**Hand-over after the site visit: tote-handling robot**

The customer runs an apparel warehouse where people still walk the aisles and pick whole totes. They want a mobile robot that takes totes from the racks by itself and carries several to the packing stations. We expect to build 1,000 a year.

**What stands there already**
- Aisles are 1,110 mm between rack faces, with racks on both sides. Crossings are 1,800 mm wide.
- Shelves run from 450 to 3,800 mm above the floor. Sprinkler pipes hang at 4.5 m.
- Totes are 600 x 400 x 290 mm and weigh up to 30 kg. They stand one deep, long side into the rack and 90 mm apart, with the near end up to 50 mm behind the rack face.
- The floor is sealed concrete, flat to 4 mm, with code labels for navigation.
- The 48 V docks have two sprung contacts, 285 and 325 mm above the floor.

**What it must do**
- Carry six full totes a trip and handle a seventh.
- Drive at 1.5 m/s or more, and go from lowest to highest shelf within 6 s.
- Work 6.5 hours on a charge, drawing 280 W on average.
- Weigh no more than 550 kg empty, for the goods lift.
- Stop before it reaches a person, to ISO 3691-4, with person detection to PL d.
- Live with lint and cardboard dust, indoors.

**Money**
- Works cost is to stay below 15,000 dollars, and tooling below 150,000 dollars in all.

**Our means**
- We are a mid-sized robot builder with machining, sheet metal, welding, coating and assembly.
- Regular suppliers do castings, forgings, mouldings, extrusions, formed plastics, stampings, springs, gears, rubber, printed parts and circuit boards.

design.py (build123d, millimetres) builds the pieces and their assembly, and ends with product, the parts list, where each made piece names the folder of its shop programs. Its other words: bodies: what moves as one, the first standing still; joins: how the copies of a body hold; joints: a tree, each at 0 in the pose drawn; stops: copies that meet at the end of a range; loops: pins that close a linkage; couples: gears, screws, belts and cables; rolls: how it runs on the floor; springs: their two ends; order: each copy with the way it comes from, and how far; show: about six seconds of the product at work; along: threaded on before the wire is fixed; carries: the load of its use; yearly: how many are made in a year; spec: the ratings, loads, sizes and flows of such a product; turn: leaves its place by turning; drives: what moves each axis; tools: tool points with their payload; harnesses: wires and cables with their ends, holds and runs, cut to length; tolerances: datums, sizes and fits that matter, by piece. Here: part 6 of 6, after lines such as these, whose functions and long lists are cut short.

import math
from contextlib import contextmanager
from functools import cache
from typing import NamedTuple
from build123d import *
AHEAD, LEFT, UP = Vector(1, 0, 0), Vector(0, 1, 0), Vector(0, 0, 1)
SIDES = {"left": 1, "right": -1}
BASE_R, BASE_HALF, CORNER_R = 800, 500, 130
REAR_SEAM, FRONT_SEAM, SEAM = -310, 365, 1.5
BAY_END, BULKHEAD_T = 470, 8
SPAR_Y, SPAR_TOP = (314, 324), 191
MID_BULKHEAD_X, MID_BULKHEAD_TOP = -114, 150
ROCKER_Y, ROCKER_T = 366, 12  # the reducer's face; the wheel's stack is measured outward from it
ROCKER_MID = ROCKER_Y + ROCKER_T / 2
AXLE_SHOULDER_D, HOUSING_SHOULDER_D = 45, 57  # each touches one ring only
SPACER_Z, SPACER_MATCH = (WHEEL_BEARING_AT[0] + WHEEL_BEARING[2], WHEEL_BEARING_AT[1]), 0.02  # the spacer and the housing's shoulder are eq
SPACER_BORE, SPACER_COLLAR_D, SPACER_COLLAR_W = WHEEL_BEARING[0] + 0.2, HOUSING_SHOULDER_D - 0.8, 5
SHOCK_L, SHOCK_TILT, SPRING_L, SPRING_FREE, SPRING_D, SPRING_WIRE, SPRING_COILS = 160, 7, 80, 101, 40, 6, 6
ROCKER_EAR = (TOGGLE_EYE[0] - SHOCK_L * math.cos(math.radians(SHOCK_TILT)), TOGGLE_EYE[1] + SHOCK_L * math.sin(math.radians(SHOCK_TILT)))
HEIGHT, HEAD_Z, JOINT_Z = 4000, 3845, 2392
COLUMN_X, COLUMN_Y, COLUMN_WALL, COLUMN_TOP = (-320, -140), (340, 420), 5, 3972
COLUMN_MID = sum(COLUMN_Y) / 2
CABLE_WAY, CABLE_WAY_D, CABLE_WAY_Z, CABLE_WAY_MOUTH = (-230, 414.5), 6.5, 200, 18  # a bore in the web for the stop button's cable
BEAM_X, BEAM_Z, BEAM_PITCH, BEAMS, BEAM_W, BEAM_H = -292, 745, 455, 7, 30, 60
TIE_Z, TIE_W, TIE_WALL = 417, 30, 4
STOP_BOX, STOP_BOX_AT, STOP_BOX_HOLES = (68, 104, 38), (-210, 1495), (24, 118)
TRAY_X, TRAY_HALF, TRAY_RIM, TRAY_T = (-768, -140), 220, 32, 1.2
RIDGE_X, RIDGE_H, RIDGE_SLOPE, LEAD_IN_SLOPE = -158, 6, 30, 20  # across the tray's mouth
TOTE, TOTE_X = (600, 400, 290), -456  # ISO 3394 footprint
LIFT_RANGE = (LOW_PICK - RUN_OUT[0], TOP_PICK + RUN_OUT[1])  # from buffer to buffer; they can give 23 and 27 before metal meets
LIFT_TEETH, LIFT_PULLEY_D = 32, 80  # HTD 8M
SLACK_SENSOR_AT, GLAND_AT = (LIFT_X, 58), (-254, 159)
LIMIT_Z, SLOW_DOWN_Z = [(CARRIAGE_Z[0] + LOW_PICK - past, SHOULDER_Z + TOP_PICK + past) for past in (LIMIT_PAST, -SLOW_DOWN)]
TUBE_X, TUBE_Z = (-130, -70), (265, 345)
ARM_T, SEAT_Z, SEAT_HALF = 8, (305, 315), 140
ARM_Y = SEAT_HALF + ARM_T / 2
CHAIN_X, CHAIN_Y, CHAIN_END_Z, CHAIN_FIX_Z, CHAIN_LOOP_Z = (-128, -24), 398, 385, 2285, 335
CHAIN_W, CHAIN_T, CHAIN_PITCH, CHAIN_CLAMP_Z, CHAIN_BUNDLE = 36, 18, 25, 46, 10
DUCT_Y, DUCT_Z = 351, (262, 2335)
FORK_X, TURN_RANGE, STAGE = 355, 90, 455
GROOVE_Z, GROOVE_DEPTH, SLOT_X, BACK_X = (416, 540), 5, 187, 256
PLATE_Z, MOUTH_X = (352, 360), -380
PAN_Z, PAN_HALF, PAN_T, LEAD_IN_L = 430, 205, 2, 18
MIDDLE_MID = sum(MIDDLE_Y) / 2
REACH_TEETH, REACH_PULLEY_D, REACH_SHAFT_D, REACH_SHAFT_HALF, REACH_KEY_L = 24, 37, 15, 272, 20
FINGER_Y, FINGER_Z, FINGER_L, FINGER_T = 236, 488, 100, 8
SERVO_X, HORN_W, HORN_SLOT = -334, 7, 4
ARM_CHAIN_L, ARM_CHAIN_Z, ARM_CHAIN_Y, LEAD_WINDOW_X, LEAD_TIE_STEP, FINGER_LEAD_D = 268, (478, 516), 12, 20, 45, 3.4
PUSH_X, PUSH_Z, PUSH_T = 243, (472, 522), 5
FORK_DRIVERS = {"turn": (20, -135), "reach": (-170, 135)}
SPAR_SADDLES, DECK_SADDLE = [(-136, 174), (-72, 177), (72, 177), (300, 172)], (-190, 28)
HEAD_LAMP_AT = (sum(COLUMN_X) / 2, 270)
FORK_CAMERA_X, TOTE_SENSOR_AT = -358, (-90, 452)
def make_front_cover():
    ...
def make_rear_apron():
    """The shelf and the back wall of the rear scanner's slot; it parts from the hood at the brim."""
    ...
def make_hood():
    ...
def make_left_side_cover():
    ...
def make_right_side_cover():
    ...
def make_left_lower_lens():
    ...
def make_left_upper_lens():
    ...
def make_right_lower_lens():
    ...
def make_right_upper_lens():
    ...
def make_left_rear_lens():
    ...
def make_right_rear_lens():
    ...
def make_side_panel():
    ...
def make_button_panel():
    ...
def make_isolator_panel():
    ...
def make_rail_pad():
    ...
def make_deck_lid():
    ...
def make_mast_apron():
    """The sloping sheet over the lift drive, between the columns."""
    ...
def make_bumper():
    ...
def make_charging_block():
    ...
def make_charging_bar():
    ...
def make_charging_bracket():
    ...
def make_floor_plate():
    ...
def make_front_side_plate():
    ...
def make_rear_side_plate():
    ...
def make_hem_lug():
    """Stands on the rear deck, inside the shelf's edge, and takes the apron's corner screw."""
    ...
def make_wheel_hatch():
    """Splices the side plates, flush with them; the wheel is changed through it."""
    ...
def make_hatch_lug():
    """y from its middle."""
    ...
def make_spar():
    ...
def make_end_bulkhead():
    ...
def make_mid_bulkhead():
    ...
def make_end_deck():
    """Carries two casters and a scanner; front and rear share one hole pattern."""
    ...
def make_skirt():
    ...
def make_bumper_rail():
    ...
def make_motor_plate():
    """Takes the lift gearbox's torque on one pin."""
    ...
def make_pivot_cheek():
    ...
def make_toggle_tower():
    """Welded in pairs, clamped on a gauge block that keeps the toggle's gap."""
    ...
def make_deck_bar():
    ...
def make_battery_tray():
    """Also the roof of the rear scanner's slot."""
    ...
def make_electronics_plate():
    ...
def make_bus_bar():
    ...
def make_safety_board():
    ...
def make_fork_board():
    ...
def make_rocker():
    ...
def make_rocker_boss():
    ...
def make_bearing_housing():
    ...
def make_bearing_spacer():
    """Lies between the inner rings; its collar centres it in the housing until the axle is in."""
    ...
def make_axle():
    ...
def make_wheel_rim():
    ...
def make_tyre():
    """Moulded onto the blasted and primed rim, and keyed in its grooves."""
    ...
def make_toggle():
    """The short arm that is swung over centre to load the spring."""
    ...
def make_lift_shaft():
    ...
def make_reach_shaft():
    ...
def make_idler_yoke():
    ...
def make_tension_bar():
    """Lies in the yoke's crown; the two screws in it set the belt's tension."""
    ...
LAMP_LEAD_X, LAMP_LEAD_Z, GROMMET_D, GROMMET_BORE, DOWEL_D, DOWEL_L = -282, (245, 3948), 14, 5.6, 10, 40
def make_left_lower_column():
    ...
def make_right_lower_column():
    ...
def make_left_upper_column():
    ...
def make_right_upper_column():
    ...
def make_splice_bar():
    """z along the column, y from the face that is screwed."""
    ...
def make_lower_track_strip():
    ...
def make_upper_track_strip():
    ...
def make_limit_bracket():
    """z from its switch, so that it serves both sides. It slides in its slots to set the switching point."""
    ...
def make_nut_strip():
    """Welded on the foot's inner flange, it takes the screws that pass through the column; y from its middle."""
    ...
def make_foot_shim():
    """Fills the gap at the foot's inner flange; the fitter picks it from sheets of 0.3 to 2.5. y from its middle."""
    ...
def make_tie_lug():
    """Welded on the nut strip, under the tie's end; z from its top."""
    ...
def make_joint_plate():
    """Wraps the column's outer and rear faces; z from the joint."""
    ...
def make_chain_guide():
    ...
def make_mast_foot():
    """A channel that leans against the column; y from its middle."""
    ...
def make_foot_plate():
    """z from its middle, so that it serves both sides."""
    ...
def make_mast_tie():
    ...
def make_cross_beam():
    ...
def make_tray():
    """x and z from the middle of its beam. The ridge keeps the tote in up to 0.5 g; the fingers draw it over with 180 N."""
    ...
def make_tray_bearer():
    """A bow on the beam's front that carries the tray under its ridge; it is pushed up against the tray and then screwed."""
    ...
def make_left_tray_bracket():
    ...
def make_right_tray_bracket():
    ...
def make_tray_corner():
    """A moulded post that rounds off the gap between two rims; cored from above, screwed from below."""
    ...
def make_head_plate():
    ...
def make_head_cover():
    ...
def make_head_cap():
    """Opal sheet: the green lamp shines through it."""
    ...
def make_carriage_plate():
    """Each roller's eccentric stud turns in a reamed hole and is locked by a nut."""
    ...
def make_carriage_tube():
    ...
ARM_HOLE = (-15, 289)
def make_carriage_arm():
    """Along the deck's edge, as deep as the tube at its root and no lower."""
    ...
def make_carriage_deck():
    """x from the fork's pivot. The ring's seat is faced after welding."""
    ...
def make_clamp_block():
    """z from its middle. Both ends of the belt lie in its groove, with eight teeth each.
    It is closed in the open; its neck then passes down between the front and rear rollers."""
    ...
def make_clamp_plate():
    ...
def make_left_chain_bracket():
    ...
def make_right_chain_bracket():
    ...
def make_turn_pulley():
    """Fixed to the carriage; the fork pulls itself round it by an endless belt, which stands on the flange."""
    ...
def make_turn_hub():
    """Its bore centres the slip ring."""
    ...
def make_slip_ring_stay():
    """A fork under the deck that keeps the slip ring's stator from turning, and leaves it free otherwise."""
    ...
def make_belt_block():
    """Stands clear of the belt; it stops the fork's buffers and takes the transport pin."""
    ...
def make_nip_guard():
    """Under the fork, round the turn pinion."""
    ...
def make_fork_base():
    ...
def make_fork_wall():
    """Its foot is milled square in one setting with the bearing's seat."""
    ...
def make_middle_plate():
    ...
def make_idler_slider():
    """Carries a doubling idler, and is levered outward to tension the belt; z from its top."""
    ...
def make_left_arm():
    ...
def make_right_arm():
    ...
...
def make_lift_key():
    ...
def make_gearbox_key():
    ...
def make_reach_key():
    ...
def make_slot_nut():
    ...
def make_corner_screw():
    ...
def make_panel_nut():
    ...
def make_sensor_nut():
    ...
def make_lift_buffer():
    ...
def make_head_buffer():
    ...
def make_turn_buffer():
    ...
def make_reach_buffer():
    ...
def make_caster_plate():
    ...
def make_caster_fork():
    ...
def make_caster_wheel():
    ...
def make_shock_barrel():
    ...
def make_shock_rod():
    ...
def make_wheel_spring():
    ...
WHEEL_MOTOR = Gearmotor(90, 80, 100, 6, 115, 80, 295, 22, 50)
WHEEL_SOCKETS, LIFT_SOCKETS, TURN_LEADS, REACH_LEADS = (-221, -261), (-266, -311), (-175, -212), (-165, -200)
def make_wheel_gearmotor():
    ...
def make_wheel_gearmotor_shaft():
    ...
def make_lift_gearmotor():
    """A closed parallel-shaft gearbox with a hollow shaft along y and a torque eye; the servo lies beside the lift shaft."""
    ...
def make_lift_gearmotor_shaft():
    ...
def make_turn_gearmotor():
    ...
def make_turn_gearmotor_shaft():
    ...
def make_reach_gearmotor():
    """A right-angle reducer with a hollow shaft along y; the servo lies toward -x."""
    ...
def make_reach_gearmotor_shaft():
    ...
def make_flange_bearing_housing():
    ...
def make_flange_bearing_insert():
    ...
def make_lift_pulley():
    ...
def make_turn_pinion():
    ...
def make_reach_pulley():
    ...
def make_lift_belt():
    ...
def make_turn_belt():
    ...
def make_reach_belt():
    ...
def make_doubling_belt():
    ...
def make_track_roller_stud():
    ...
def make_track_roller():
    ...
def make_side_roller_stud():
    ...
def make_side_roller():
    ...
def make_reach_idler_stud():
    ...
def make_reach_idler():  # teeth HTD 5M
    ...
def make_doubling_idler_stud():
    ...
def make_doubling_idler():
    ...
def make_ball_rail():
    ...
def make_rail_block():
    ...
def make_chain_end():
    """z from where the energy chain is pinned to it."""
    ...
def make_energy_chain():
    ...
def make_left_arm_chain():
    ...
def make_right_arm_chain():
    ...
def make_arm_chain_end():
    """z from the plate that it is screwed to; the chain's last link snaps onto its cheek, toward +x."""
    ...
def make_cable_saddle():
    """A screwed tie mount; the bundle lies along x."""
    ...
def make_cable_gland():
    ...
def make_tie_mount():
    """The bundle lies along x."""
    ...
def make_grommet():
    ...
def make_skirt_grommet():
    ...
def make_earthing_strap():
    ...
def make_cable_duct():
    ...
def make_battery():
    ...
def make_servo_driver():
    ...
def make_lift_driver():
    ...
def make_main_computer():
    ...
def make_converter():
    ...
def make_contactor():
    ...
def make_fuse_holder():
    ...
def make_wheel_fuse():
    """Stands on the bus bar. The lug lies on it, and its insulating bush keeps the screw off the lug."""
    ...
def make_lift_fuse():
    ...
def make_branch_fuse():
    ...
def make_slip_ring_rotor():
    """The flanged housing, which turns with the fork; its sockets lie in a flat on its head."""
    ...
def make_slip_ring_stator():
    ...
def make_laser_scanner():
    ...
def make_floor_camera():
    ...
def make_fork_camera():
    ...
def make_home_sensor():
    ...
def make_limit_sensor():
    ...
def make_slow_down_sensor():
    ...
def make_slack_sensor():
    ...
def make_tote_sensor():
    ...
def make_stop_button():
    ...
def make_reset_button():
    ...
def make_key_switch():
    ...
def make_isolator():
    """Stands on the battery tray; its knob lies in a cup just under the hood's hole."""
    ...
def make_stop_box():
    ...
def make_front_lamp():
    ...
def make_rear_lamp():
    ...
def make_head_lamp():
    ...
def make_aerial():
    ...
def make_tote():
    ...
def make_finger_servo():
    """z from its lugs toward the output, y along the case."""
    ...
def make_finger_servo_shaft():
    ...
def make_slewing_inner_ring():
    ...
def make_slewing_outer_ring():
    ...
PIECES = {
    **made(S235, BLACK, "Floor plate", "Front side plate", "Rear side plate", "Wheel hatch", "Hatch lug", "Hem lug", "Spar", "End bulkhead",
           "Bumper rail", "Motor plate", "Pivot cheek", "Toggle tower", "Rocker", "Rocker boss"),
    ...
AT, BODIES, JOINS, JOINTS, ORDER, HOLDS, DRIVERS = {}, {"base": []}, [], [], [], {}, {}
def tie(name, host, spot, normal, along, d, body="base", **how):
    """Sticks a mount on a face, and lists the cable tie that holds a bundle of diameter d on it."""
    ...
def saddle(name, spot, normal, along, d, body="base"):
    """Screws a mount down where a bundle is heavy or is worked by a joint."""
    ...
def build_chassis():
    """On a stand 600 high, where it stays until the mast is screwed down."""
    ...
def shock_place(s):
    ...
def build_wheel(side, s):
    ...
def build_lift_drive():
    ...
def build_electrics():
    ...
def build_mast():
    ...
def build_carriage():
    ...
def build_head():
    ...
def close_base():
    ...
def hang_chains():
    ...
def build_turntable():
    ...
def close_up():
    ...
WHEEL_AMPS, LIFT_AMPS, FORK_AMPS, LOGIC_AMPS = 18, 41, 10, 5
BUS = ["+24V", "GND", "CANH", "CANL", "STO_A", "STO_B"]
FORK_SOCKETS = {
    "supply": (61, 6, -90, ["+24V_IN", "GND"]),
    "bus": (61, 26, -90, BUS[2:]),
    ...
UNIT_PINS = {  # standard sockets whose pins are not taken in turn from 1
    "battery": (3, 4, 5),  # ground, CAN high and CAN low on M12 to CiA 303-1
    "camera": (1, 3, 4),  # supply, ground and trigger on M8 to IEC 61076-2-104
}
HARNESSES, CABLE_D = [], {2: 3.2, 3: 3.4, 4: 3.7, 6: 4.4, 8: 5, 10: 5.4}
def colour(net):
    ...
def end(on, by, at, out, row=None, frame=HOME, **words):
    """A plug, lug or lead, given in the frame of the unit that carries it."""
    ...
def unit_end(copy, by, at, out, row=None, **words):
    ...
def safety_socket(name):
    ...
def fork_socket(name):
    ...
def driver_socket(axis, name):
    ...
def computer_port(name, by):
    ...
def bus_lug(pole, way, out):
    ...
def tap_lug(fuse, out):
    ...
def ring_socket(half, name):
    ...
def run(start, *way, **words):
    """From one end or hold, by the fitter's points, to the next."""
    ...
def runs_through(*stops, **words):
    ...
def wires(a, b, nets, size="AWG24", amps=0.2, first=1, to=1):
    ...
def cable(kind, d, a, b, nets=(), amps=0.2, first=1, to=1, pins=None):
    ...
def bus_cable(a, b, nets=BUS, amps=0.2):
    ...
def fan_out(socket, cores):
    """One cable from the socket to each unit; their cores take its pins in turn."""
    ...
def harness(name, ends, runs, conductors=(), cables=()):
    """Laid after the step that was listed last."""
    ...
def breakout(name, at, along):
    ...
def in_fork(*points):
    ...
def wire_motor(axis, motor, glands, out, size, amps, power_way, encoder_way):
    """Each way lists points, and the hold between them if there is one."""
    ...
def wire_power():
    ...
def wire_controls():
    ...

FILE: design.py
def wire_mast():
    face = MID_BULKHEAD_X + BULKHEAD_T / 2
    for name, y in (("right", -215), ("middle", 60), ("left", 215)):
        tie(f"{name} bulkhead", "Mid bulkhead-1", (face, y, 95), AHEAD, LEFT, 12.4)
    ends = {"board": {**safety_socket("mast"), "fitted_in_place": True}}
    breakout("right branch", (-45, -268, 165), -AHEAD)
    runs = [run("board", (60, -270, 165), "right branch", cover="ties"), *runs_through("right branch", "right bulkhead", "middle bulkhead", "left bulkhead", cover="ties")]
    for k, (side, s) in enumerate(SIDES.items(), 1):
        way, branch = (CABLE_WAY[0], s * CABLE_WAY[1]), "left bulkhead" if s > 0 else "right branch"
        ends[f"{side} stop"] = end(f"Stop box-{k}", "spring", (*way, STOP_BOX_AT[1] - 3), -UP, AHEAD, pitch=1.2)
        sensor, levels = ("Limit sensor", LIMIT_Z) if s > 0 else ("Slow down sensor", SLOW_DOWN_Z)
        ends[f"{side} lower switch"] = unit_end(f"{sensor}-1", "JST XH 4" if s > 0 else "JST PH 3", (0, 0, 16), UP, AHEAD)
        ends[f"{side} upper switch"] = unit_end(f"{sensor}-2", "JST XH 4" if s > 0 else "JST PH 3", (0, 0, 16), UP, AHEAD, fitted_in_place=True)
        breakout(f"{side} foot", (-245, s * 250, 205), -AHEAD)
        ends[f"{side} slack"] = unit_end(f"Slack sensor-{k}", "lead", (0, 0, 16), UP)
        tie(f"{side} slack lead", "Mid bulkhead-1", (MID_BULKHEAD_X, s * 280, MID_BULKHEAD_TOP), UP, -AHEAD, CABLE_D[3])
        HOLDS[f"{side} gland"] = {"by": f"Cable gland-{k}", "at": [GLAND_AT[0], s * (SPAR_Y[0] - 4), GLAND_AT[1]], "along": [0, s, 0]}
        ends[f"{side} lamp"] = end(f"Head lamp-{k}", "spring", (LAMP_LEAD_X, s * (HEAD_LAMP_AT[1] + 27), LAMP_LEAD_Z[1]), LEFT * s, UP, pitch=3.5, after="Lift belt-2")
        low, high = f"{side} lower grommet", f"{side} upper grommet"
        for n, (name, z) in enumerate(zip((low, high), LAMP_LEAD_Z)):
            HOLDS[name] = {"by": f"Grommet-{2 * k - 1 + n}", "at": [LAMP_LEAD_X, s * (COLUMN_Y[0] + COLUMN_WALL / 2), z], "along": [0, s * (1 - 2 * n), 0]}
        runs += [run(branch, (-98, s * 268, 158), (-210, s * 256, 158), f"{side} gland"),
                 run(f"{side} gland", (way[0] - 4, s * 365, GLAND_AT[1] + 9), (way[0], s * 400, GLAND_AT[1] + 20), (*way, CABLE_WAY_Z + 3), (*way, CABLE_WAY_Z + 60), f"{side} stop", dressed=True),
                 run(branch, (-90, s * 280, 156), f"{side} slack lead"), run(f"{side} slack lead", (-140, s * 272, 130), (-165, s * 262, 62), f"{side} slack"),
                 run(branch, (-100, s * 258, 165), (-180, s * 252, 178), f"{side} foot"), run(f"{side} foot", (LAMP_LEAD_X, s * 295, LAMP_LEAD_Z[0] - 5), low),
                 run(f"{side} foot", (-300, s * 270, levels[0]), (-322, s * 305, levels[0]), f"{side} lower switch"),
                 run(low, (-307, s * COLUMN_MID, LAMP_LEAD_Z[0] + 40), (-307, s * COLUMN_MID, LAMP_LEAD_Z[1] - 40), high, dressed=True),
                 run(high, f"{side} lamp"), run(high, (-295, s * 314, 3946), (-316, s * 318, levels[1] + 21), f"{side} upper switch")]
    cables = fan_out("mast", {"right stop": 4, "left stop": 4, "left lamp": 2, "right lamp": 2, "right lower switch": 3,
                              "left lower switch": 3, "right upper switch": 3, "left slack": 3, "right slack": 3})
    # A limit switch's output is pin 4. The lower one feeds the upper one, whose output comes back over the lower plug's idle pin 3
    cables.append({"kind": "3x0.14 twisted cable", "d": CABLE_D[3], "from": "left lower switch", "to": "left upper switch",
                   "cores": [[net, a, b, colour(net), 0.1] for net, a, b in (("LIMIT_LOW", "4", "1"), ("GND", "2", "2"), ("LIMIT_A", "3", "4"))]})
    harness("Mast", ends, runs, cables=cables)
    under = TIE_Z - TIE_W / 2
    for side, s in SIDES.items():
        tie(f"{side} tie bar", "Mast tie-1", (BEAM_X, s * 170, under), -UP, LEFT, 2.8)
    tie("aerial leads", "Mid bulkhead-1", (MID_BULKHEAD_X, 244, MID_BULKHEAD_TOP), UP, AHEAD, 5.6)
    harness("Aerials", {**{side: unit_end(f"Aerial-{k}", "lead", (0, 0, -16), -UP) for k, side in enumerate(SIDES, 1)}, **{f"{side} port": computer_port(f"{side} aerial", "SMA") for side in SIDES}},
            [*runs_through("right", "right tie bar", "left tie bar"), run("left tie bar", (-290, 215, 340), (-235, 244, 203), "aerial leads"),
             run("left", (-270, 248, 230), (-200, 248, 190), "aerial leads"), *[run("aerial leads", (50, 265 + 8 * s, 172), f"{side} port") for side, s in SIDES.items()]],
            cables=[cable("coax", 2.8, side, f"{side} port", amps=0.1) for side in SIDES])


def up_the_mast(k, side, s):
    """From the spar up the duct, down the energy chain, and along the carriage toward the slip ring."""
    duct_x = COLUMN_X[1] + 8
    for name, copy, x, z in ((f"{side} fixed end", k, CHAIN_X[0], CHAIN_FIX_Z), (f"{side} moving end", k + 2, CHAIN_X[1], CHAIN_END_Z)):
        HOLDS[name] = {"by": f"Chain end-{copy}", "at": [x, s * CHAIN_Y, z + CHAIN_CLAMP_Z], "along": [0, 0, -1]}
    return [run(f"{side} riser", (duct_x, s * DUCT_Y, 190), (duct_x, s * DUCT_Y, DUCT_Z[1] + 45), (CHAIN_X[0], s * CHAIN_Y, DUCT_Z[1] + 45), f"{side} fixed end",
                dressed=True, **{"in": f"Cable duct-{k}"}),
            run(f"{side} fixed end", *[(x, s * CHAIN_Y, CHAIN_LOOP_Z) for x in CHAIN_X], f"{side} moving end", chain=True),
            run(f"{side} moving end", (-26, s * 390, 495), (-42, s * 335, 500), (-56, s * 305, 400), f"{side} tube"),
            run(f"{side} tube", (ARM_HOLE[0], s * ARM_Y, ARM_HOLE[1]), f"{side} deck")]


def wire_fork():
    harness("Fork power and network", {"fuse": tap_lug("Branch fuse-1", -AHEAD), "minus": bus_lug("minus", "fork", AHEAD), "computer": computer_port("network", "RJ45"),
                                       **{name: ring_socket("stator", name) for name in ("power", "network")}},
            [run("fuse", (345, 40, 140), "fork pair"), run("minus", (450, 40, 130), (390, 50, 172), "fork pair"), run("fork pair", (372, 200, 165), (320, 295, 142), "fork feed", cover="twisted"),
             run("fork feed", (90, 285, 165), "gap", cover="twisted"), run("computer", (72, 245, 130), "gap"), run("gap", (-30, 320, 162), "left riser"),
             *up_the_mast(1, "left", 1), run("left deck", "power", cover="twisted"), run("left deck", "network")],
            [[net, f"{source}.1", f"power.{pin}", f"2.5 mm2 flex {colour(net)}", FORK_AMPS] for pin, net, source in ((1, "+FORK", "fuse"), (2, "0V", "minus"))],
            [cable("Cat6 robot cable", 5.5, "computer", "network", amps=0.1)])
    harness("Fork bus", {"base": safety_socket("fork"), "ring": ring_socket("stator", "bus")},
            [run("base", (150, -215, 140), (50, -278, 166), (-30, -322, 162), "right riser"), *up_the_mast(2, "right", -1), run("right deck", "ring")],
            cables=[cable("2x0.34 robot cable", 4.4, "base", "ring", ["+24V_FORK", "GND"], 1.5), cable("2x2x0.14 twisted-pair robot cable", 4.8, "base", "ring", BUS[2:], first=3, to=3)])
    harness("Fork board feed", {"ring": ring_socket("rotor", "bus"), "supply": fork_socket("supply"), "bus": fork_socket("bus")},
            [run("ring", *in_fork((-125, -70, 412)), "supply"), run("ring", *in_fork((-125, -45, 408)), "bus")],
            cables=[cable("2x0.34 cable", 4.4, "ring", "supply", ["+24V_IN", "GND"], 1.5), cable("2x2x0.14 twisted-pair cable", 4.8, "ring", "bus", BUS[2:], first=3)])
    tie("fork front", "Fork base-1", (FORK_X - 215, 50, PLATE_Z[1]), UP, -AHEAD, 7.4, "fork")
    tie("fork middle", "Fork base-1", (FORK_X - 120, -40, PLATE_Z[1]), UP, LEFT, 7.4, "fork")
    harness("Fork drivers' supply", {"ring": ring_socket("rotor", "power"), **{axis: driver_socket(axis, "supply") for axis in FORK_DRIVERS}},
            [run("ring", *in_fork((-95, -60, 378)), "turn", cover="twisted"), *runs_through("turn", "fork middle", "fork front", "reach", cover="twisted")],
            [[net, f"{a}.{pin}", f"{b}.{pin}", f"2.5 mm2 flex {colour(net)}", FORK_AMPS] for pin, net in ((1, "+FORK"), (2, "0V")) for a, b in (("ring", "turn"), ("turn", "reach"))])
    harness("Fork camera's network", {"ring": ring_socket("rotor", "network"), "camera": unit_end("Fork camera-1", "M12 8", (15, 22, 22), AHEAD)},
            [run("ring", "camera")], cables=[cable("Cat6 cable", 5.5, "ring", "camera", amps=0.1)])
    harness("Fork drivers' bus", {"board": fork_socket("drivers"), **{axis: driver_socket(axis, "bus") for axis in FORK_DRIVERS}},
            [run("board", "turn"), run("turn", *in_fork((-125, -70, 415), (-270, 110, 410)), "reach")], cables=[bus_cable("board", "turn"), bus_cable("turn", "reach")])
    for name, y, d in (("turn power", -150, 6.5), ("turn encoder", -113, 5)):
        tie(name, "Fork base-1", (FORK_X + 190, y, PLATE_Z[1]), UP, AHEAD, d, "fork")
    wire_motor("turn", "Turn gearmotor-1", [(0, 38, z) for z in TURN_LEADS], LEFT, "AWG16", FORK_AMPS,
               ["turn power", *in_fork((280, -150, 380), (312, -100, 480))], ["turn encoder", *in_fork((285, -105, 372), (325, -92, 430), (335, -90, 530))])
    wire_motor("reach", "Reach gearmotor-1", [(x, -38, 0) for x in REACH_LEADS], -LEFT, "AWG16", FORK_AMPS, in_fork((0, 85, 385), (85, 45, 390)), in_fork((-10, 110, 405), (50, 55, 405)))
    for k, x in enumerate((-60, 200), 1):
        tie(f"tote lead {k}", "Fork base-1", (FORK_X + x, -190, PLATE_Z[1]), UP, AHEAD, 4, "fork")
    harness("Tote sensor", {"board": fork_socket("tote"), "sensor": end("Tote sensor-1", "JST PH 3", (FORK_X + BACK_X + PAN_T + 16, *TOTE_SENSOR_AT), AHEAD, LEFT)},
            [*runs_through("board", "tote lead 1", "tote lead 2"), run("tote lead 2", *in_fork((295, -185, 372), (305, -140, 440)), "sensor")],
            cables=[cable("3x0.14 cable", CABLE_D[3], "board", "sensor", FORK_SOCKETS["tote"][3])])
    for name, socket, unit in (("Turn home switch", "home", unit_end("Home sensor-1", "lead", (0, 0, 16), UP)), ("Fork camera", "camera", unit_end("Fork camera-1", "M8 3", (15, -22, 22), AHEAD))):
        harness(name, {"a": fork_socket(socket), "b": unit}, [run("a", "b")], cables=[cable("3x0.14 cable", CABLE_D[3], "a", "b", FORK_SOCKETS[socket][3], pins=UNIT_PINS.get(socket))])
    for k, (side, s) in enumerate(SIDES.items(), 1):
        tie(f"{side} finger lead", "Fork base-1", (FORK_X - 165, s * 205, PLATE_Z[1]), UP, LEFT * s, FINGER_LEAD_D, "fork")
        servo = end(f"Finger servo-{k}", "lead", (FORK_X + SERVO_X + 28, s * (MIDDLE_MID - ARM_CHAIN_Y), FINGER_Z - 5), AHEAD)
        harness(f"{side.title()} finger", {"board": fork_socket(f"{side} finger"), "servo": servo},
                [run("board", *(in_fork((-185, 90, 412), (-170, 165, 405)) if s > 0 else []), f"{side} finger lead", cover="twisted"),
                 run(f"{side} finger lead", *in_fork((-165, s * 232, 391), (-168, s * 270, 393), (-185, s * 270, 450), (-210, s * 258, 478)), f"{side} wall", dressed=True),
                 run(f"{side} wall", f"{side} outer", chain=True), run(f"{side} outer", f"{side} inner"), run(f"{side} inner", f"{side} arm", chain=True),
                 *runs_through(f"{side} arm", f"{side} arm 1", f"{side} arm 2", "servo", cover="twisted")],
                wires("board", "servo", BUS[:4], "AWG26 flex", 0.5))


def tie_down_fork_feed():
    tie("fork feed", "Spar-1", (250, SPAR_Y[0], 140), -LEFT, -AHEAD, 7.4)
    tie("fork pair", "Deck bar-2", (FRONT_SEAM + 5, 100, SPAR_TOP), -UP, LEFT, 7.4)
    breakout("gap", (30, 282, 166), -AHEAD)
    for k, (side, s) in enumerate(SIDES.items(), 1):
        tie(f"{side} riser", f"Spar-{k}", (-80, s * SPAR_Y[1], 160), LEFT * s, -AHEAD, CHAIN_BUNDLE)
        tie(f"{side} tube", "Carriage tube-1", (TUBE_X[1], s * 235, 300), AHEAD, LEFT * -s, CHAIN_BUNDLE, "carriage")
        saddle(f"{side} deck", (FORK_X + DECK_SADDLE[0], s * DECK_SADDLE[1], SEAT_Z[0]), -UP, AHEAD, CHAIN_BUNDLE, "carriage")


# ================================================================ The robot goes together
build_chassis()
for hand, sign in SIDES.items():
    build_wheel(hand, sign)
build_lift_drive()
build_electrics()
wire_power()
wire_controls()
build_mast()
wire_mast()
build_carriage()
build_head()
tie_down_fork_feed()
hang_chains()
build_turntable()
wire_fork()
close_base()
close_up()

# ================================================================ Gearing
LIFT_TURN = 360 / (LIFT_TEETH * 8)  # degrees of the shaft to a millimetre of lift
REACH_TURN = 360 / (REACH_TEETH * 5)
COUPLES = [
    {"follows": "lift shaft", "drive": "lift", "ratio": LIFT_TURN, "between": ["Lift pulley-1", "Clamp block-1"], "belt": "Lift belt-1"},
    *[{"follows": f"{side} lift idler", "drive": "lift shaft", "between": [f"Lift idler-{k}", f"Lift pulley-{k}"], "belt": f"Lift belt-{k}"} for k, side in enumerate(SIDES, 1)],
    {"follows": "turn pinion", "drive": "turn", "between": ["Turn pinion-1", "Turn pulley-1"], "belt": "Turn belt-1"},
    *[{"follows": f"{side} middle stage", "drive": "reach", "ratio": 1, "between": [f"Doubling idler-{2 * k - 1}", f"Anchor clamp-{2 * k - 1}"], "belt": f"Doubling belt-{k}"}
      for k, side in enumerate(SIDES, 1)],
    {"follows": "reach shaft", "drive": "left middle stage", "ratio": REACH_TURN, "between": ["Reach pulley-1", "Belt shoe-1"], "belt": "Reach belt-1"},
    *[{"follows": f"reach idler {k}", "drive": "reach shaft", "between": [f"Reach idler-{k}", f"Reach pulley-{k}"], "belt": f"Reach belt-{k}"} for k in (1, 2)],
]
FIRST_TRAY = BEAM_Z + BEAM_H / 2 + TRAY_T + RIDGE_H - PAN_Z + 2


def copies(name, piece):
    return [at * piece for at in AT[name]]


if __name__ == "__main__":
    assembly = Compound(children=[
        *copies("Floor plate", make_floor_plate()),  # Floor plate
        *copies("Toggle tower", make_toggle_tower()),  # Toggle tower
        *copies("Spar", make_spar()),  # Spar
        *copies("Pivot cheek", make_pivot_cheek()),  # Pivot cheek
        *copies("Front side plate", make_front_side_plate()),  # Front side plate
        *copies("Rear side plate", make_rear_side_plate()),  # Rear side plate
        *copies("Mid bulkhead", make_mid_bulkhead()),  # Mid bulkhead
        *copies("Motor plate", make_motor_plate()),  # Motor plate
        *copies("Hatch lug", make_hatch_lug()),  # Hatch lug
        *copies("End bulkhead", make_end_bulkhead()),  # End bulkhead
        *copies("Skirt", make_skirt()),  # Skirt
        *copies("End deck", make_end_deck()),  # End deck
        *copies("Bumper rail", make_bumper_rail()),  # Bumper rail
        *copies("Hem lug", make_hem_lug()),  # Hem lug
        *copies("Caster plate", make_caster_plate()),  # Caster plate
        *copies("Caster fork", make_caster_fork()),  # Caster fork
        *copies("Caster wheel", make_caster_wheel()),  # Caster wheel
        *copies("Cap screw M8x18, nylon patch", make_screw("Cap", 8, 18)),  # Cap screw M8x18, nylon patch
        *copies("Dowel", make_dowel()),  # Dowel
        *copies("Earthing strap", make_earthing_strap()),  # Earthing strap
        *copies("Button screw M6x12, nylon patch", make_screw("Button", 6, 12)),  # Button screw M6x12, nylon patch
        *copies("Rocker", make_rocker()),  # Rocker
        *copies("Rocker boss", make_rocker_boss()),  # Rocker boss
        *copies("Rocker bush", make_rocker_bush()),  # Rocker bush
        *copies("Bearing housing", make_bearing_housing()),  # Bearing housing
        *copies("Wheel bearing inner ring", make_wheel_bearing_inner_ring()),  # Wheel bearing inner ring
        *copies("Wheel bearing outer ring", make_wheel_bearing_outer_ring()),  # Wheel bearing outer ring
        *copies("Bearing spacer", make_bearing_spacer()),  # Bearing spacer
        *copies("Axle", make_axle()),  # Axle
        *copies("Circlip", make_circlip()),  # Circlip
        *copies("Wheel gearmotor", make_wheel_gearmotor()),  # Wheel gearmotor
        *copies("Wheel gearmotor shaft", make_wheel_gearmotor_shaft()),  # Wheel gearmotor shaft
        *copies("Cap screw M6x30, nylon patch", make_screw("Cap", 6, 30)),  # Cap screw M6x30, nylon patch
        *copies("Wheel rim", make_wheel_rim()),  # Wheel rim
        *copies("Tyre", make_tyre()),  # Tyre
        *copies("Cap screw M8x22, nylon patch", make_screw("Cap", 8, 22)),  # Cap screw M8x22, nylon patch
        *copies("Pivot screw", make_pivot_screw()),  # Pivot screw
        *copies("Clevis pin", make_clevis_pin()),  # Clevis pin
        *copies("Pin shims", make_pin_shims()),  # Pin shims
        *copies("Pin clip", make_pin_clip()),  # Pin clip
        *copies("Toggle", make_toggle()),  # Toggle
        *copies("Shock barrel", make_shock_barrel()),  # Shock barrel
        *copies("Shock rod", make_shock_rod()),  # Shock rod
        *copies("Wheel spring", make_wheel_spring()),  # Wheel spring
        *copies("Wheel hatch", make_wheel_hatch()),  # Wheel hatch
        *copies("Countersunk screw M8x16, nylon patch", make_screw("Countersunk", 8, 16)),  # Countersunk screw M8x16, nylon patch
        *copies("Slack sensor", make_slack_sensor()),  # Slack sensor
        *copies("Lift gearmotor", make_lift_gearmotor()),  # Lift gearmotor
        *copies("Lift gearmotor shaft", make_lift_gearmotor_shaft()),  # Lift gearmotor shaft
        *copies("Set screw M6x8, nylon patch", make_screw("Set", 6, 8)),  # Set screw M6x8, nylon patch
        *copies("Lift shaft", make_lift_shaft()),  # Lift shaft
        *copies("Lift key", make_lift_key()),  # Lift key
        *copies("Gearbox key", make_gearbox_key()),  # Gearbox key
        *copies("Torque bush", make_torque_bush()),  # Torque bush
        *copies("Torque pin", make_torque_pin()),  # Torque pin
        *copies("Flange bearing housing", make_flange_bearing_housing()),  # Flange bearing housing
        *copies("Flange bearing insert", make_flange_bearing_insert()),  # Flange bearing insert
        *copies("Lift pulley", make_lift_pulley()),  # Lift pulley
        *copies("Set screw M5x8, nylon patch", make_screw("Set", 5, 8)),  # Set screw M5x8, nylon patch
        *copies("Cable gland", make_cable_gland()),  # Cable gland
        *copies("Button screw M4x8, nylon patch", make_screw("Button", 4, 8)),  # Button screw M4x8, nylon patch
        *copies("Floor camera", make_floor_camera()),  # Floor camera
        *copies("Cap screw M4x12, nylon patch", make_screw("Cap", 4, 12)),  # Cap screw M4x12, nylon patch
        *copies("Spacer M5x8", make_spacer(5, 8)),  # Spacer M5x8
        *copies("Electronics plate", make_electronics_plate()),  # Electronics plate
        *copies("Servo driver", make_servo_driver()),  # Servo driver
        *copies("Lift driver", make_lift_driver()),  # Lift driver
        *copies("Contactor", make_contactor()),  # Contactor
        *copies("Converter", make_converter()),  # Converter
        *copies("Main computer", make_main_computer()),  # Main computer
        *copies("Branch fuse", make_branch_fuse()),  # Branch fuse
        *copies("Fuse nut", make_fuse_nut()),  # Fuse nut
        *copies("Cap screw M4x8, nylon patch", make_screw("Cap", 4, 8)),  # Cap screw M4x8, nylon patch
        *copies("Insulator M5x23", make_spacer(5, 23)),  # Insulator M5x23
        *copies("Bus bar", make_bus_bar()),  # Bus bar
        *copies("Cap screw M5x12, nylon patch", make_screw("Cap", 5, 12)),  # Cap screw M5x12, nylon patch
        *copies("Cap screw M6x8, nylon patch", make_screw("Cap", 6, 8)),  # Cap screw M6x8, nylon patch
        *copies("Wheel fuse", make_wheel_fuse()),  # Wheel fuse
        *copies("Lift fuse", make_lift_fuse()),  # Lift fuse
        *copies("Cap screw M6x20, nylon patch", make_screw("Cap", 6, 20)),  # Cap screw M6x20, nylon patch
        *copies("Spacer M3x8", make_spacer(3, 8)),  # Spacer M3x8
        *copies("Safety board", make_safety_board()),  # Safety board
        *copies("Button screw M3x6, nylon patch", make_screw("Button", 3, 6)),  # Button screw M3x6, nylon patch
        *copies("Button screw M5x10, nylon patch", make_screw("Button", 5, 10)),  # Button screw M5x10, nylon patch
        *copies("Deck bar", make_deck_bar()),  # Deck bar
        *copies("Countersunk screw M5x16, nylon patch", make_screw("Countersunk", 5, 16)),  # Countersunk screw M5x16, nylon patch
        *copies("Home sensor", make_home_sensor()),  # Home sensor
        *copies("Laser scanner", make_laser_scanner()),  # Laser scanner
        *copies("Spacer M5x20", make_spacer(5, 20)),  # Spacer M5x20
        *copies("Skirt grommet", make_skirt_grommet()),  # Skirt grommet
        *copies("Bumper", make_bumper()),  # Bumper
        *copies("Spacer M8x90", make_spacer(8, 90)),  # Spacer M8x90
        *copies("Battery tray", make_battery_tray()),  # Battery tray
        *copies("Charging block", make_charging_block()),  # Charging block
        *copies("Charging bar", make_charging_bar()),  # Charging bar
        *copies("Terminal M6x15", make_spacer(6, 15)),  # Terminal M6x15
        *copies("Terminal washer", make_terminal_washer()),  # Terminal washer
        *copies("Cap screw M6x10, nylon patch", make_screw("Cap", 6, 10)),  # Cap screw M6x10, nylon patch
        *copies("Charging bracket", make_charging_bracket()),  # Charging bracket
        *copies("Cap screw M5x16, nylon patch", make_screw("Cap", 5, 16)),  # Cap screw M5x16, nylon patch
        *copies("Battery", make_battery()),  # Battery
        *copies("Fuse holder", make_fuse_holder()),  # Fuse holder
        *copies("Isolator", make_isolator()),  # Isolator
        *copies("Cap screw M4x10, nylon patch", make_screw("Cap", 4, 10)),  # Cap screw M4x10, nylon patch
        *copies("Cable saddle", make_cable_saddle()),  # Cable saddle
        *copies("Tie mount", make_tie_mount()),  # Tie mount
        *copies("Left lower column", make_left_lower_column()),  # Left lower column
        *copies("Foot sleeve", make_foot_sleeve()),  # Foot sleeve
        *copies("Splice bar", make_splice_bar()),  # Splice bar
        *copies("Button screw M8x20, nylon patch", make_screw("Button", 8, 20)),  # Button screw M8x20, nylon patch
        *copies("Left upper column", make_left_upper_column()),  # Left upper column
        *copies("Joint plate", make_joint_plate()),  # Joint plate
        *copies("Button screw M5x8, nylon patch", make_screw("Button", 5, 8)),  # Button screw M5x8, nylon patch
        *copies("Chain guide", make_chain_guide()),  # Chain guide
        *copies("Button screw M4x6, nylon patch", make_screw("Button", 4, 6)),  # Button screw M4x6, nylon patch
        *copies("Stop box", make_stop_box()),  # Stop box
        *copies("Stop button", make_stop_button()),  # Stop button
        *copies("Cable duct", make_cable_duct()),  # Cable duct
        *copies("Chain end", make_chain_end()),  # Chain end
        *copies("Button screw M3x8, nylon patch", make_screw("Button", 3, 8)),  # Button screw M3x8, nylon patch
        *copies("Grommet", make_grommet()),  # Grommet
        *copies("Lower track strip", make_lower_track_strip()),  # Lower track strip
        *copies("Upper track strip", make_upper_track_strip()),  # Upper track strip
        *copies("Limit bracket", make_limit_bracket()),  # Limit bracket
        *copies("Limit sensor", make_limit_sensor()),  # Limit sensor
        *copies("Slow down sensor", make_slow_down_sensor()),  # Slow down sensor
        *copies("Sensor nut", make_sensor_nut()),  # Sensor nut
        *copies("Cross beam", make_cross_beam()),  # Cross beam
        *copies("Slot nut", make_slot_nut()),  # Slot nut
        *copies("Tray", make_tray()),  # Tray
        *copies("Tray bearer", make_tray_bearer()),  # Tray bearer
        *copies("Left tray bracket", make_left_tray_bracket()),  # Left tray bracket
        *copies("Right tray bracket", make_right_tray_bracket()),  # Right tray bracket
        *copies("Tray corner", make_tray_corner()),  # Tray corner
        *copies("Corner screw", make_corner_screw()),  # Corner screw
        *copies("Button screw M6x10, nylon patch", make_screw("Button", 6, 10)),  # Button screw M6x10, nylon patch
        *copies("Cap screw M8x25, nylon patch", make_screw("Cap", 8, 25)),  # Cap screw M8x25, nylon patch
        *copies("Right lower column", make_right_lower_column()),  # Right lower column
        *copies("Right upper column", make_right_upper_column()),  # Right upper column
        *copies("Mast tie", make_mast_tie()),  # Mast tie
        *copies("Nut strip", make_nut_strip()),  # Nut strip
        *copies("Tie lug", make_tie_lug()),  # Tie lug
        *copies("Foot shim", make_foot_shim()),  # Foot shim
        *copies("Tie nut", make_tie_nut()),  # Tie nut
        *copies("Mast foot", make_mast_foot()),  # Mast foot
        *copies("Foot plate", make_foot_plate()),  # Foot plate
        *copies("Aerial", make_aerial()),  # Aerial
        *copies("Cap screw M8x100, nylon patch", make_screw("Cap", 8, 100)),  # Cap screw M8x100, nylon patch
        *copies("Cap screw M10x22, nylon patch", make_screw("Cap", 10, 22)),  # Cap screw M10x22, nylon patch
        *copies("Countersunk screw M10x35, nylon patch", make_screw("Countersunk", 10, 35)),  # Countersunk screw M10x35, nylon patch
        *copies("Carriage tube", make_carriage_tube()),  # Carriage tube
        *copies("Carriage arm", make_carriage_arm()),  # Carriage arm
        *copies("Carriage deck", make_carriage_deck()),  # Carriage deck
        *copies("Carriage plate", make_carriage_plate()),  # Carriage plate
        *copies("Track roller stud", make_track_roller_stud()),  # Track roller stud
        *copies("Track roller", make_track_roller()),  # Track roller
        *copies("Track roller nut", make_track_roller_nut()),  # Track roller nut
        *copies("Side roller stud", make_side_roller_stud()),  # Side roller stud
        *copies("Side roller", make_side_roller()),  # Side roller
        *copies("Side roller nut", make_side_roller_nut()),  # Side roller nut
        *copies("Clamp block", make_clamp_block()),  # Clamp block
        *copies("Head plate", make_head_plate()),  # Head plate
        *copies("Idler yoke", make_idler_yoke()),  # Idler yoke
        *copies("Tension bar", make_tension_bar()),  # Tension bar
        *copies("Idler nut", make_idler_nut()),  # Idler nut
        *copies("Lift idler", make_lift_idler()),  # Lift idler
        *copies("Idler bearing inner ring", make_idler_bearing_inner_ring()),  # Idler bearing inner ring
        *copies("Idler bearing outer ring", make_idler_bearing_outer_ring()),  # Idler bearing outer ring
        *copies("Shim ring", make_shim_ring()),  # Shim ring
        *copies("Idler axle", make_idler_axle()),  # Idler axle
        *copies("Axle clip", make_axle_clip()),  # Axle clip
        *copies("Cap screw M8x45, nylon patch", make_screw("Cap", 8, 45)),  # Cap screw M8x45, nylon patch
        *copies("Head lamp", make_head_lamp()),  # Head lamp
        *copies("Cap screw M4x16, nylon patch", make_screw("Cap", 4, 16)),  # Cap screw M4x16, nylon patch
        *copies("Head buffer", make_head_buffer()),  # Head buffer
        *copies("Button screw M10x35, nylon patch", make_screw("Button", 10, 35)),  # Button screw M10x35, nylon patch
        *copies("Lift belt", make_lift_belt()),  # Lift belt
        *copies("Clamp plate", make_clamp_plate()),  # Clamp plate
        *copies("Button screw M5x20, nylon patch", make_screw("Button", 5, 20)),  # Button screw M5x20, nylon patch
        *copies("Spacer M5x15", make_spacer(5, 15)),  # Spacer M5x15
        *copies("Energy chain", make_energy_chain()),  # Energy chain
        *copies("Left chain bracket", make_left_chain_bracket()),  # Left chain bracket
        *copies("Right chain bracket", make_right_chain_bracket()),  # Right chain bracket
        *copies("Slewing outer ring", make_slewing_outer_ring()),  # Slewing outer ring
        *copies("Slewing inner ring", make_slewing_inner_ring()),  # Slewing inner ring
        *copies("Turn pulley", make_turn_pulley()),  # Turn pulley
        *copies("Turn hub", make_turn_hub()),  # Turn hub
        *copies("Slip ring rotor", make_slip_ring_rotor()),  # Slip ring rotor
        *copies("Slip ring stator", make_slip_ring_stator()),  # Slip ring stator
        *copies("Slip ring stay", make_slip_ring_stay()),  # Slip ring stay
        *copies("Fork base", make_fork_base()),  # Fork base
        *copies("Turn gearmotor", make_turn_gearmotor()),  # Turn gearmotor
        *copies("Turn gearmotor shaft", make_turn_gearmotor_shaft()),  # Turn gearmotor shaft
        *copies("Turn pinion", make_turn_pinion()),  # Turn pinion
        *copies("Turn buffer", make_turn_buffer()),  # Turn buffer
        *copies("Reach shaft", make_reach_shaft()),  # Reach shaft
        *copies("Reach key", make_reach_key()),  # Reach key
        *copies("Reach gearmotor", make_reach_gearmotor()),  # Reach gearmotor
        *copies("Reach gearmotor shaft", make_reach_gearmotor_shaft()),  # Reach gearmotor shaft
        *copies("Reach pulley", make_reach_pulley()),  # Reach pulley

        *copies("Fork camera", make_fork_camera()),  # Fork camera
        *copies("Fork board", make_fork_board()),  # Fork board
        *copies("Back stay", make_back_stay()),  # Back stay
        *copies("Middle plate", make_middle_plate()),  # Middle plate
        *copies("Belt shoe", make_belt_shoe()),  # Belt shoe
        *copies("Countersunk screw M4x16, nylon patch", make_screw("Countersunk", 4, 16)),  # Countersunk screw M4x16, nylon patch
        *copies("Idler slider", make_idler_slider()),  # Idler slider
        *copies("Button screw M4x20, nylon patch", make_screw("Button", 4, 20)),  # Button screw M4x20, nylon patch
        *copies("Doubling idler stud", make_doubling_idler_stud()),  # Doubling idler stud
        *copies("Doubling idler", make_doubling_idler()),  # Doubling idler
        *copies("Ball rail", make_ball_rail()),  # Ball rail
        *copies("Cap screw M3x12, nylon patch", make_screw("Cap", 3, 12)),  # Cap screw M3x12, nylon patch
        *copies("Rail block", make_rail_block()),  # Rail block
        *copies("Left arm chain", make_left_arm_chain()),  # Left arm chain
        *copies("Left arm", make_left_arm()),  # Left arm
        *copies("Arm chain end", make_arm_chain_end()),  # Arm chain end
        *copies("Anchor pad", make_anchor_pad()),  # Anchor pad
        *copies("Anchor clamp", make_anchor_clamp()),  # Anchor clamp
        *copies("Cap screw M3x20, nylon patch", make_screw("Cap", 3, 20)),  # Cap screw M3x20, nylon patch
        *copies("Left finger block", make_left_finger_block()),  # Left finger block
        *copies("Finger bush", make_finger_bush()),  # Finger bush
        *copies("Finger spindle", make_finger_spindle()),  # Finger spindle
        *copies("Finger servo", make_finger_servo()),  # Finger servo
        *copies("Finger servo shaft", make_finger_servo_shaft()),  # Finger servo shaft
        *copies("Cap screw M3x8, nylon patch", make_screw("Cap", 3, 8)),  # Cap screw M3x8, nylon patch
        *copies("Finger", make_finger()),  # Finger
        *copies("Finger washer", make_finger_washer()),  # Finger washer
        *copies("Countersunk screw M3x10, nylon patch", make_screw("Countersunk", 3, 10)),  # Countersunk screw M3x10, nylon patch
        *copies("Fork wall", make_fork_wall()),  # Fork wall
        *copies("Reach bearing inner ring", make_reach_bearing_inner_ring()),  # Reach bearing inner ring
        *copies("Reach bearing outer ring", make_reach_bearing_outer_ring()),  # Reach bearing outer ring
        *copies("Reach idler stud", make_reach_idler_stud()),  # Reach idler stud
        *copies("Reach idler", make_reach_idler()),  # Reach idler
        *copies("Reach buffer", make_reach_buffer()),  # Reach buffer
        *copies("Spacer M4x7", make_spacer(4, 7)),  # Spacer M4x7
        *copies("Cap screw M3x14, nylon patch", make_screw("Cap", 3, 14)),  # Cap screw M3x14, nylon patch
        *copies("Doubling belt", make_doubling_belt()),  # Doubling belt
        *copies("Countersunk screw M5x20, nylon patch", make_screw("Countersunk", 5, 20)),  # Countersunk screw M5x20, nylon patch
        *copies("Reach belt", make_reach_belt()),  # Reach belt
        *copies("Shoe plate", make_shoe_plate()),  # Shoe plate
        *copies("Right arm chain", make_right_arm_chain()),  # Right arm chain
        *copies("Right arm", make_right_arm()),  # Right arm
        *copies("Right finger block", make_right_finger_block()),  # Right finger block
        *copies("Cap screw M8x35, nylon patch", make_screw("Cap", 8, 35)),  # Cap screw M8x35, nylon patch
        *copies("Turn belt", make_turn_belt()),  # Turn belt
        *copies("Belt block", make_belt_block()),  # Belt block
        *copies("Nip guard", make_nip_guard()),  # Nip guard
        *copies("Rear apron", make_rear_apron()),  # Rear apron
        *copies("Side panel", make_side_panel()),  # Side panel
        *copies("Spacer M5x34", make_spacer(5, 34)),  # Spacer M5x34
        *copies("Front cover", make_front_cover()),  # Front cover
        *copies("Front lamp", make_front_lamp()),  # Front lamp
        *copies("Left lower lens", make_left_lower_lens()),  # Left lower lens
        *copies("Left upper lens", make_left_upper_lens()),  # Left upper lens
        *copies("Rail pad", make_rail_pad()),  # Rail pad
        *copies("Right lower lens", make_right_lower_lens()),  # Right lower lens
        *copies("Right upper lens", make_right_upper_lens()),  # Right upper lens
        *copies("Panel nut", make_panel_nut()),  # Panel nut
        *copies("Left side cover", make_left_side_cover()),  # Left side cover
        *copies("Right side cover", make_right_side_cover()),  # Right side cover
        *copies("Mast apron", make_mast_apron()),  # Mast apron
        *copies("Deck lid", make_deck_lid()),  # Deck lid
        *copies("Lift buffer", make_lift_buffer()),  # Lift buffer
        *copies("Fork floor", make_fork_floor()),  # Fork floor
        *copies("Tote sensor", make_tote_sensor()),  # Tote sensor
        *copies("Push bar", make_push_bar()),  # Push bar
        *copies("Left shroud", make_left_shroud()),  # Left shroud
        *copies("Right shroud", make_right_shroud()),  # Right shroud
        *copies("Back cover", make_back_cover()),  # Back cover
        *copies("Head cover", make_head_cover()),  # Head cover
        *copies("Head cap", make_head_cap()),  # Head cap
        *copies("Cap sleeve", make_cap_sleeve()),  # Cap sleeve
        *copies("Button screw M4x12, nylon patch", make_screw("Button", 4, 12)),  # Button screw M4x12, nylon patch
        *copies("Hood", make_hood()),  # Hood
        *copies("Rear lamp", make_rear_lamp()),  # Rear lamp
        *copies("Left rear lens", make_left_rear_lens()),  # Left rear lens
        *copies("Isolator panel", make_isolator_panel()),  # Isolator panel
        *copies("Right rear lens", make_right_rear_lens()),  # Right rear lens
        *copies("Button panel", make_button_panel()),  # Button panel
        *copies("Reset button", make_reset_button()),  # Reset button
        *copies("Key switch", make_key_switch()),  # Key switch
        *copies("Cap screw M12x25, nylon patch", make_screw("Cap", 12, 25)),  # Cap screw M12x25, nylon patch
        *copies("Cap screw M8x50, nylon patch", make_screw("Cap", 8, 50)),  # Cap screw M8x50, nylon patch
        *copies("Tote", make_tote()),  # Tote
    ])

product = {
    "name": "HAIPICK A42 warehouse tote handling mobile robot",
    "yearly": 1000,
    "pieces": PIECES,
    "bodies": BODIES,
    "joins": JOINS,
    "joints": JOINTS,
    "stops": [
        {"joint": "lift", "at": LIFT_RANGE[0], "between": ["Carriage tube-1", "Lift buffer-1"]},
        {"joint": "lift", "at": LIFT_RANGE[1], "between": ["Carriage plate-1", "Head buffer-1"]},
        {"joint": "reach", "at": 0, "between": ["Middle plate-1", "Reach buffer-1"]},
        {"joint": "reach", "at": STAGE, "between": ["Middle plate-1", "Reach buffer-2"]},
    ],
    "loops": [{"between": [f"{side} shock", f"{side} rocker"], "at": [ROCKER_EAR[0], s * ROCKER_MID, ROCKER_EAR[1]], "axis": LEFT} for side, s in SIDES.items()],
    "springs": [{"copy": f"Wheel spring-{k}", "from": [f"{side} shock eye", (shock_place(s) * Pos(0, 0, (SHOCK_L - SPRING_L) / 2)).position],
                 "to": [f"{side} shock", (shock_place(s) * Pos(0, 0, (SHOCK_L + SPRING_L) / 2)).position]} for k, (side, s) in enumerate(SIDES.items(), 1)],
    "couples": COUPLES,
    "rolls": {"along": AHEAD, "wheels": [["left wheel", "Tyre-1"], ["right wheel", "Tyre-2"], *[[f"caster wheel {k}", f"Caster wheel-{k}"] for k in range(1, 5)]]},
    # Motor x its own gearbox x the stages outside x efficiency: wheel 2.4 x 15 x 0.92; lift 4.8 x 15 / 0.0407 m x 0.91;
    # turn 1.27 x 10 x 5 x 0.8; reach 1.27 x 10 / 0.0191 m x 0.85. The drivers limit the peaks.
    # In straight travel the wheel drivers give no more than the rated torque, which lifts no caster; their peak is for turning on the spot.
    "drives": [
        *[{"joint": f"{side} wheel", "by": [f"Wheel gearmotor-{k}", f"Wheel gearmotor shaft-{k}"], "rated": 33, "peak": 95, "speed": 1032, "brake": True} for k, side in enumerate(SIDES, 1)],
        {"joint": "lift", "by": ["Lift gearmotor-1", "Lift gearmotor shaft-1"], "rated": 1600, "peak": 3200, "speed": 1000, "brake": True},
        {"joint": "turn", "by": ["Turn gearmotor-1", "Turn gearmotor shaft-1"], "rated": 50, "peak": 70, "speed": 90, "brake": True},
        # Each stage slides by this joint's value, so the fingers go twice as far and as fast, with half of the force.
        {"joint": "reach", "by": ["Reach gearmotor-1", "Reach gearmotor shaft-1"], "rated": 560, "peak": 800, "speed": 500},
        *[{"joint": f"{side} finger", "by": [f"Finger servo-{k}", f"Finger servo shaft-{k}"], "rated": 1, "peak": 2.5, "speed": 300} for k, side in enumerate(SIDES, 1)],
    ],
    "tools": [{"on": "Fork floor-1", "at": [FORK_X - 65, 0, PAN_Z], "payload_kg": 30}],
    "carries": [{"on": [f"Tray-{k}" for k in range(1, BEAMS)], "newtons": 1770}, {"on": ["Fork floor-1"], "newtons": 295}],
    "tolerances": {
        "Bearing housing": {"general": "ISO 2768-mK", "datums": [[0, WHEEL_MOTOR.circle / 2, ROCKER_T], [0, WHEEL_MOTOR.pilot / 2, ROCKER_T - 2], [*WHEEL_MOTOR.holes()[0], ROCKER_T + 2]],
                            "features": [{"at": [0, HOUSING_SHOULDER_D / 2 + 1, z], "place": SPACER_MATCH} for z in SPACER_Z]},
        "Bearing spacer": {"general": "ISO 2768-mK", "datums": [[0, AXLE_SHOULDER_D / 2 - 1, SPACER_Z[0]], [0, SPACER_BORE / 2, sum(SPACER_Z) / 2]],
                           "features": [{"at": [0, AXLE_SHOULDER_D / 2 - 1, SPACER_Z[1]], "place": SPACER_MATCH}]},
    },
    "harnesses": HARNESSES,
    "order": ORDER,
    "show": [
        {"move": {"roll": 400, "lift": 2200}, "seconds": 2.2},
        {"move": {"turn": TURN_RANGE}, "seconds": 1},
        {"move": {"reach": STAGE}, "seconds": 0.9},
        {"move": {"left finger": 90, "right finger": 90}, "seconds": 0.3},
        {"move": {"reach": 0}, "seconds": 0.9},
        {"move": {"turn": 0, "lift": FIRST_TRAY + BEAM_PITCH, "left finger": 0, "right finger": 0}, "seconds": 1.4},
        {"move": {"reach": (FORK_X + PUSH_X - TOTE_X - TOTE[0] / 2) / 2}, "seconds": 0.8},
        {"move": {"reach": 0}, "seconds": 0.8},
    ],
    "spec": {"size": [2 * BASE_R, 2 * BASE_HALF, HEIGHT], "grams": 480000, "volts": 48, "watts": 280, "run_hours": 6.5},
}
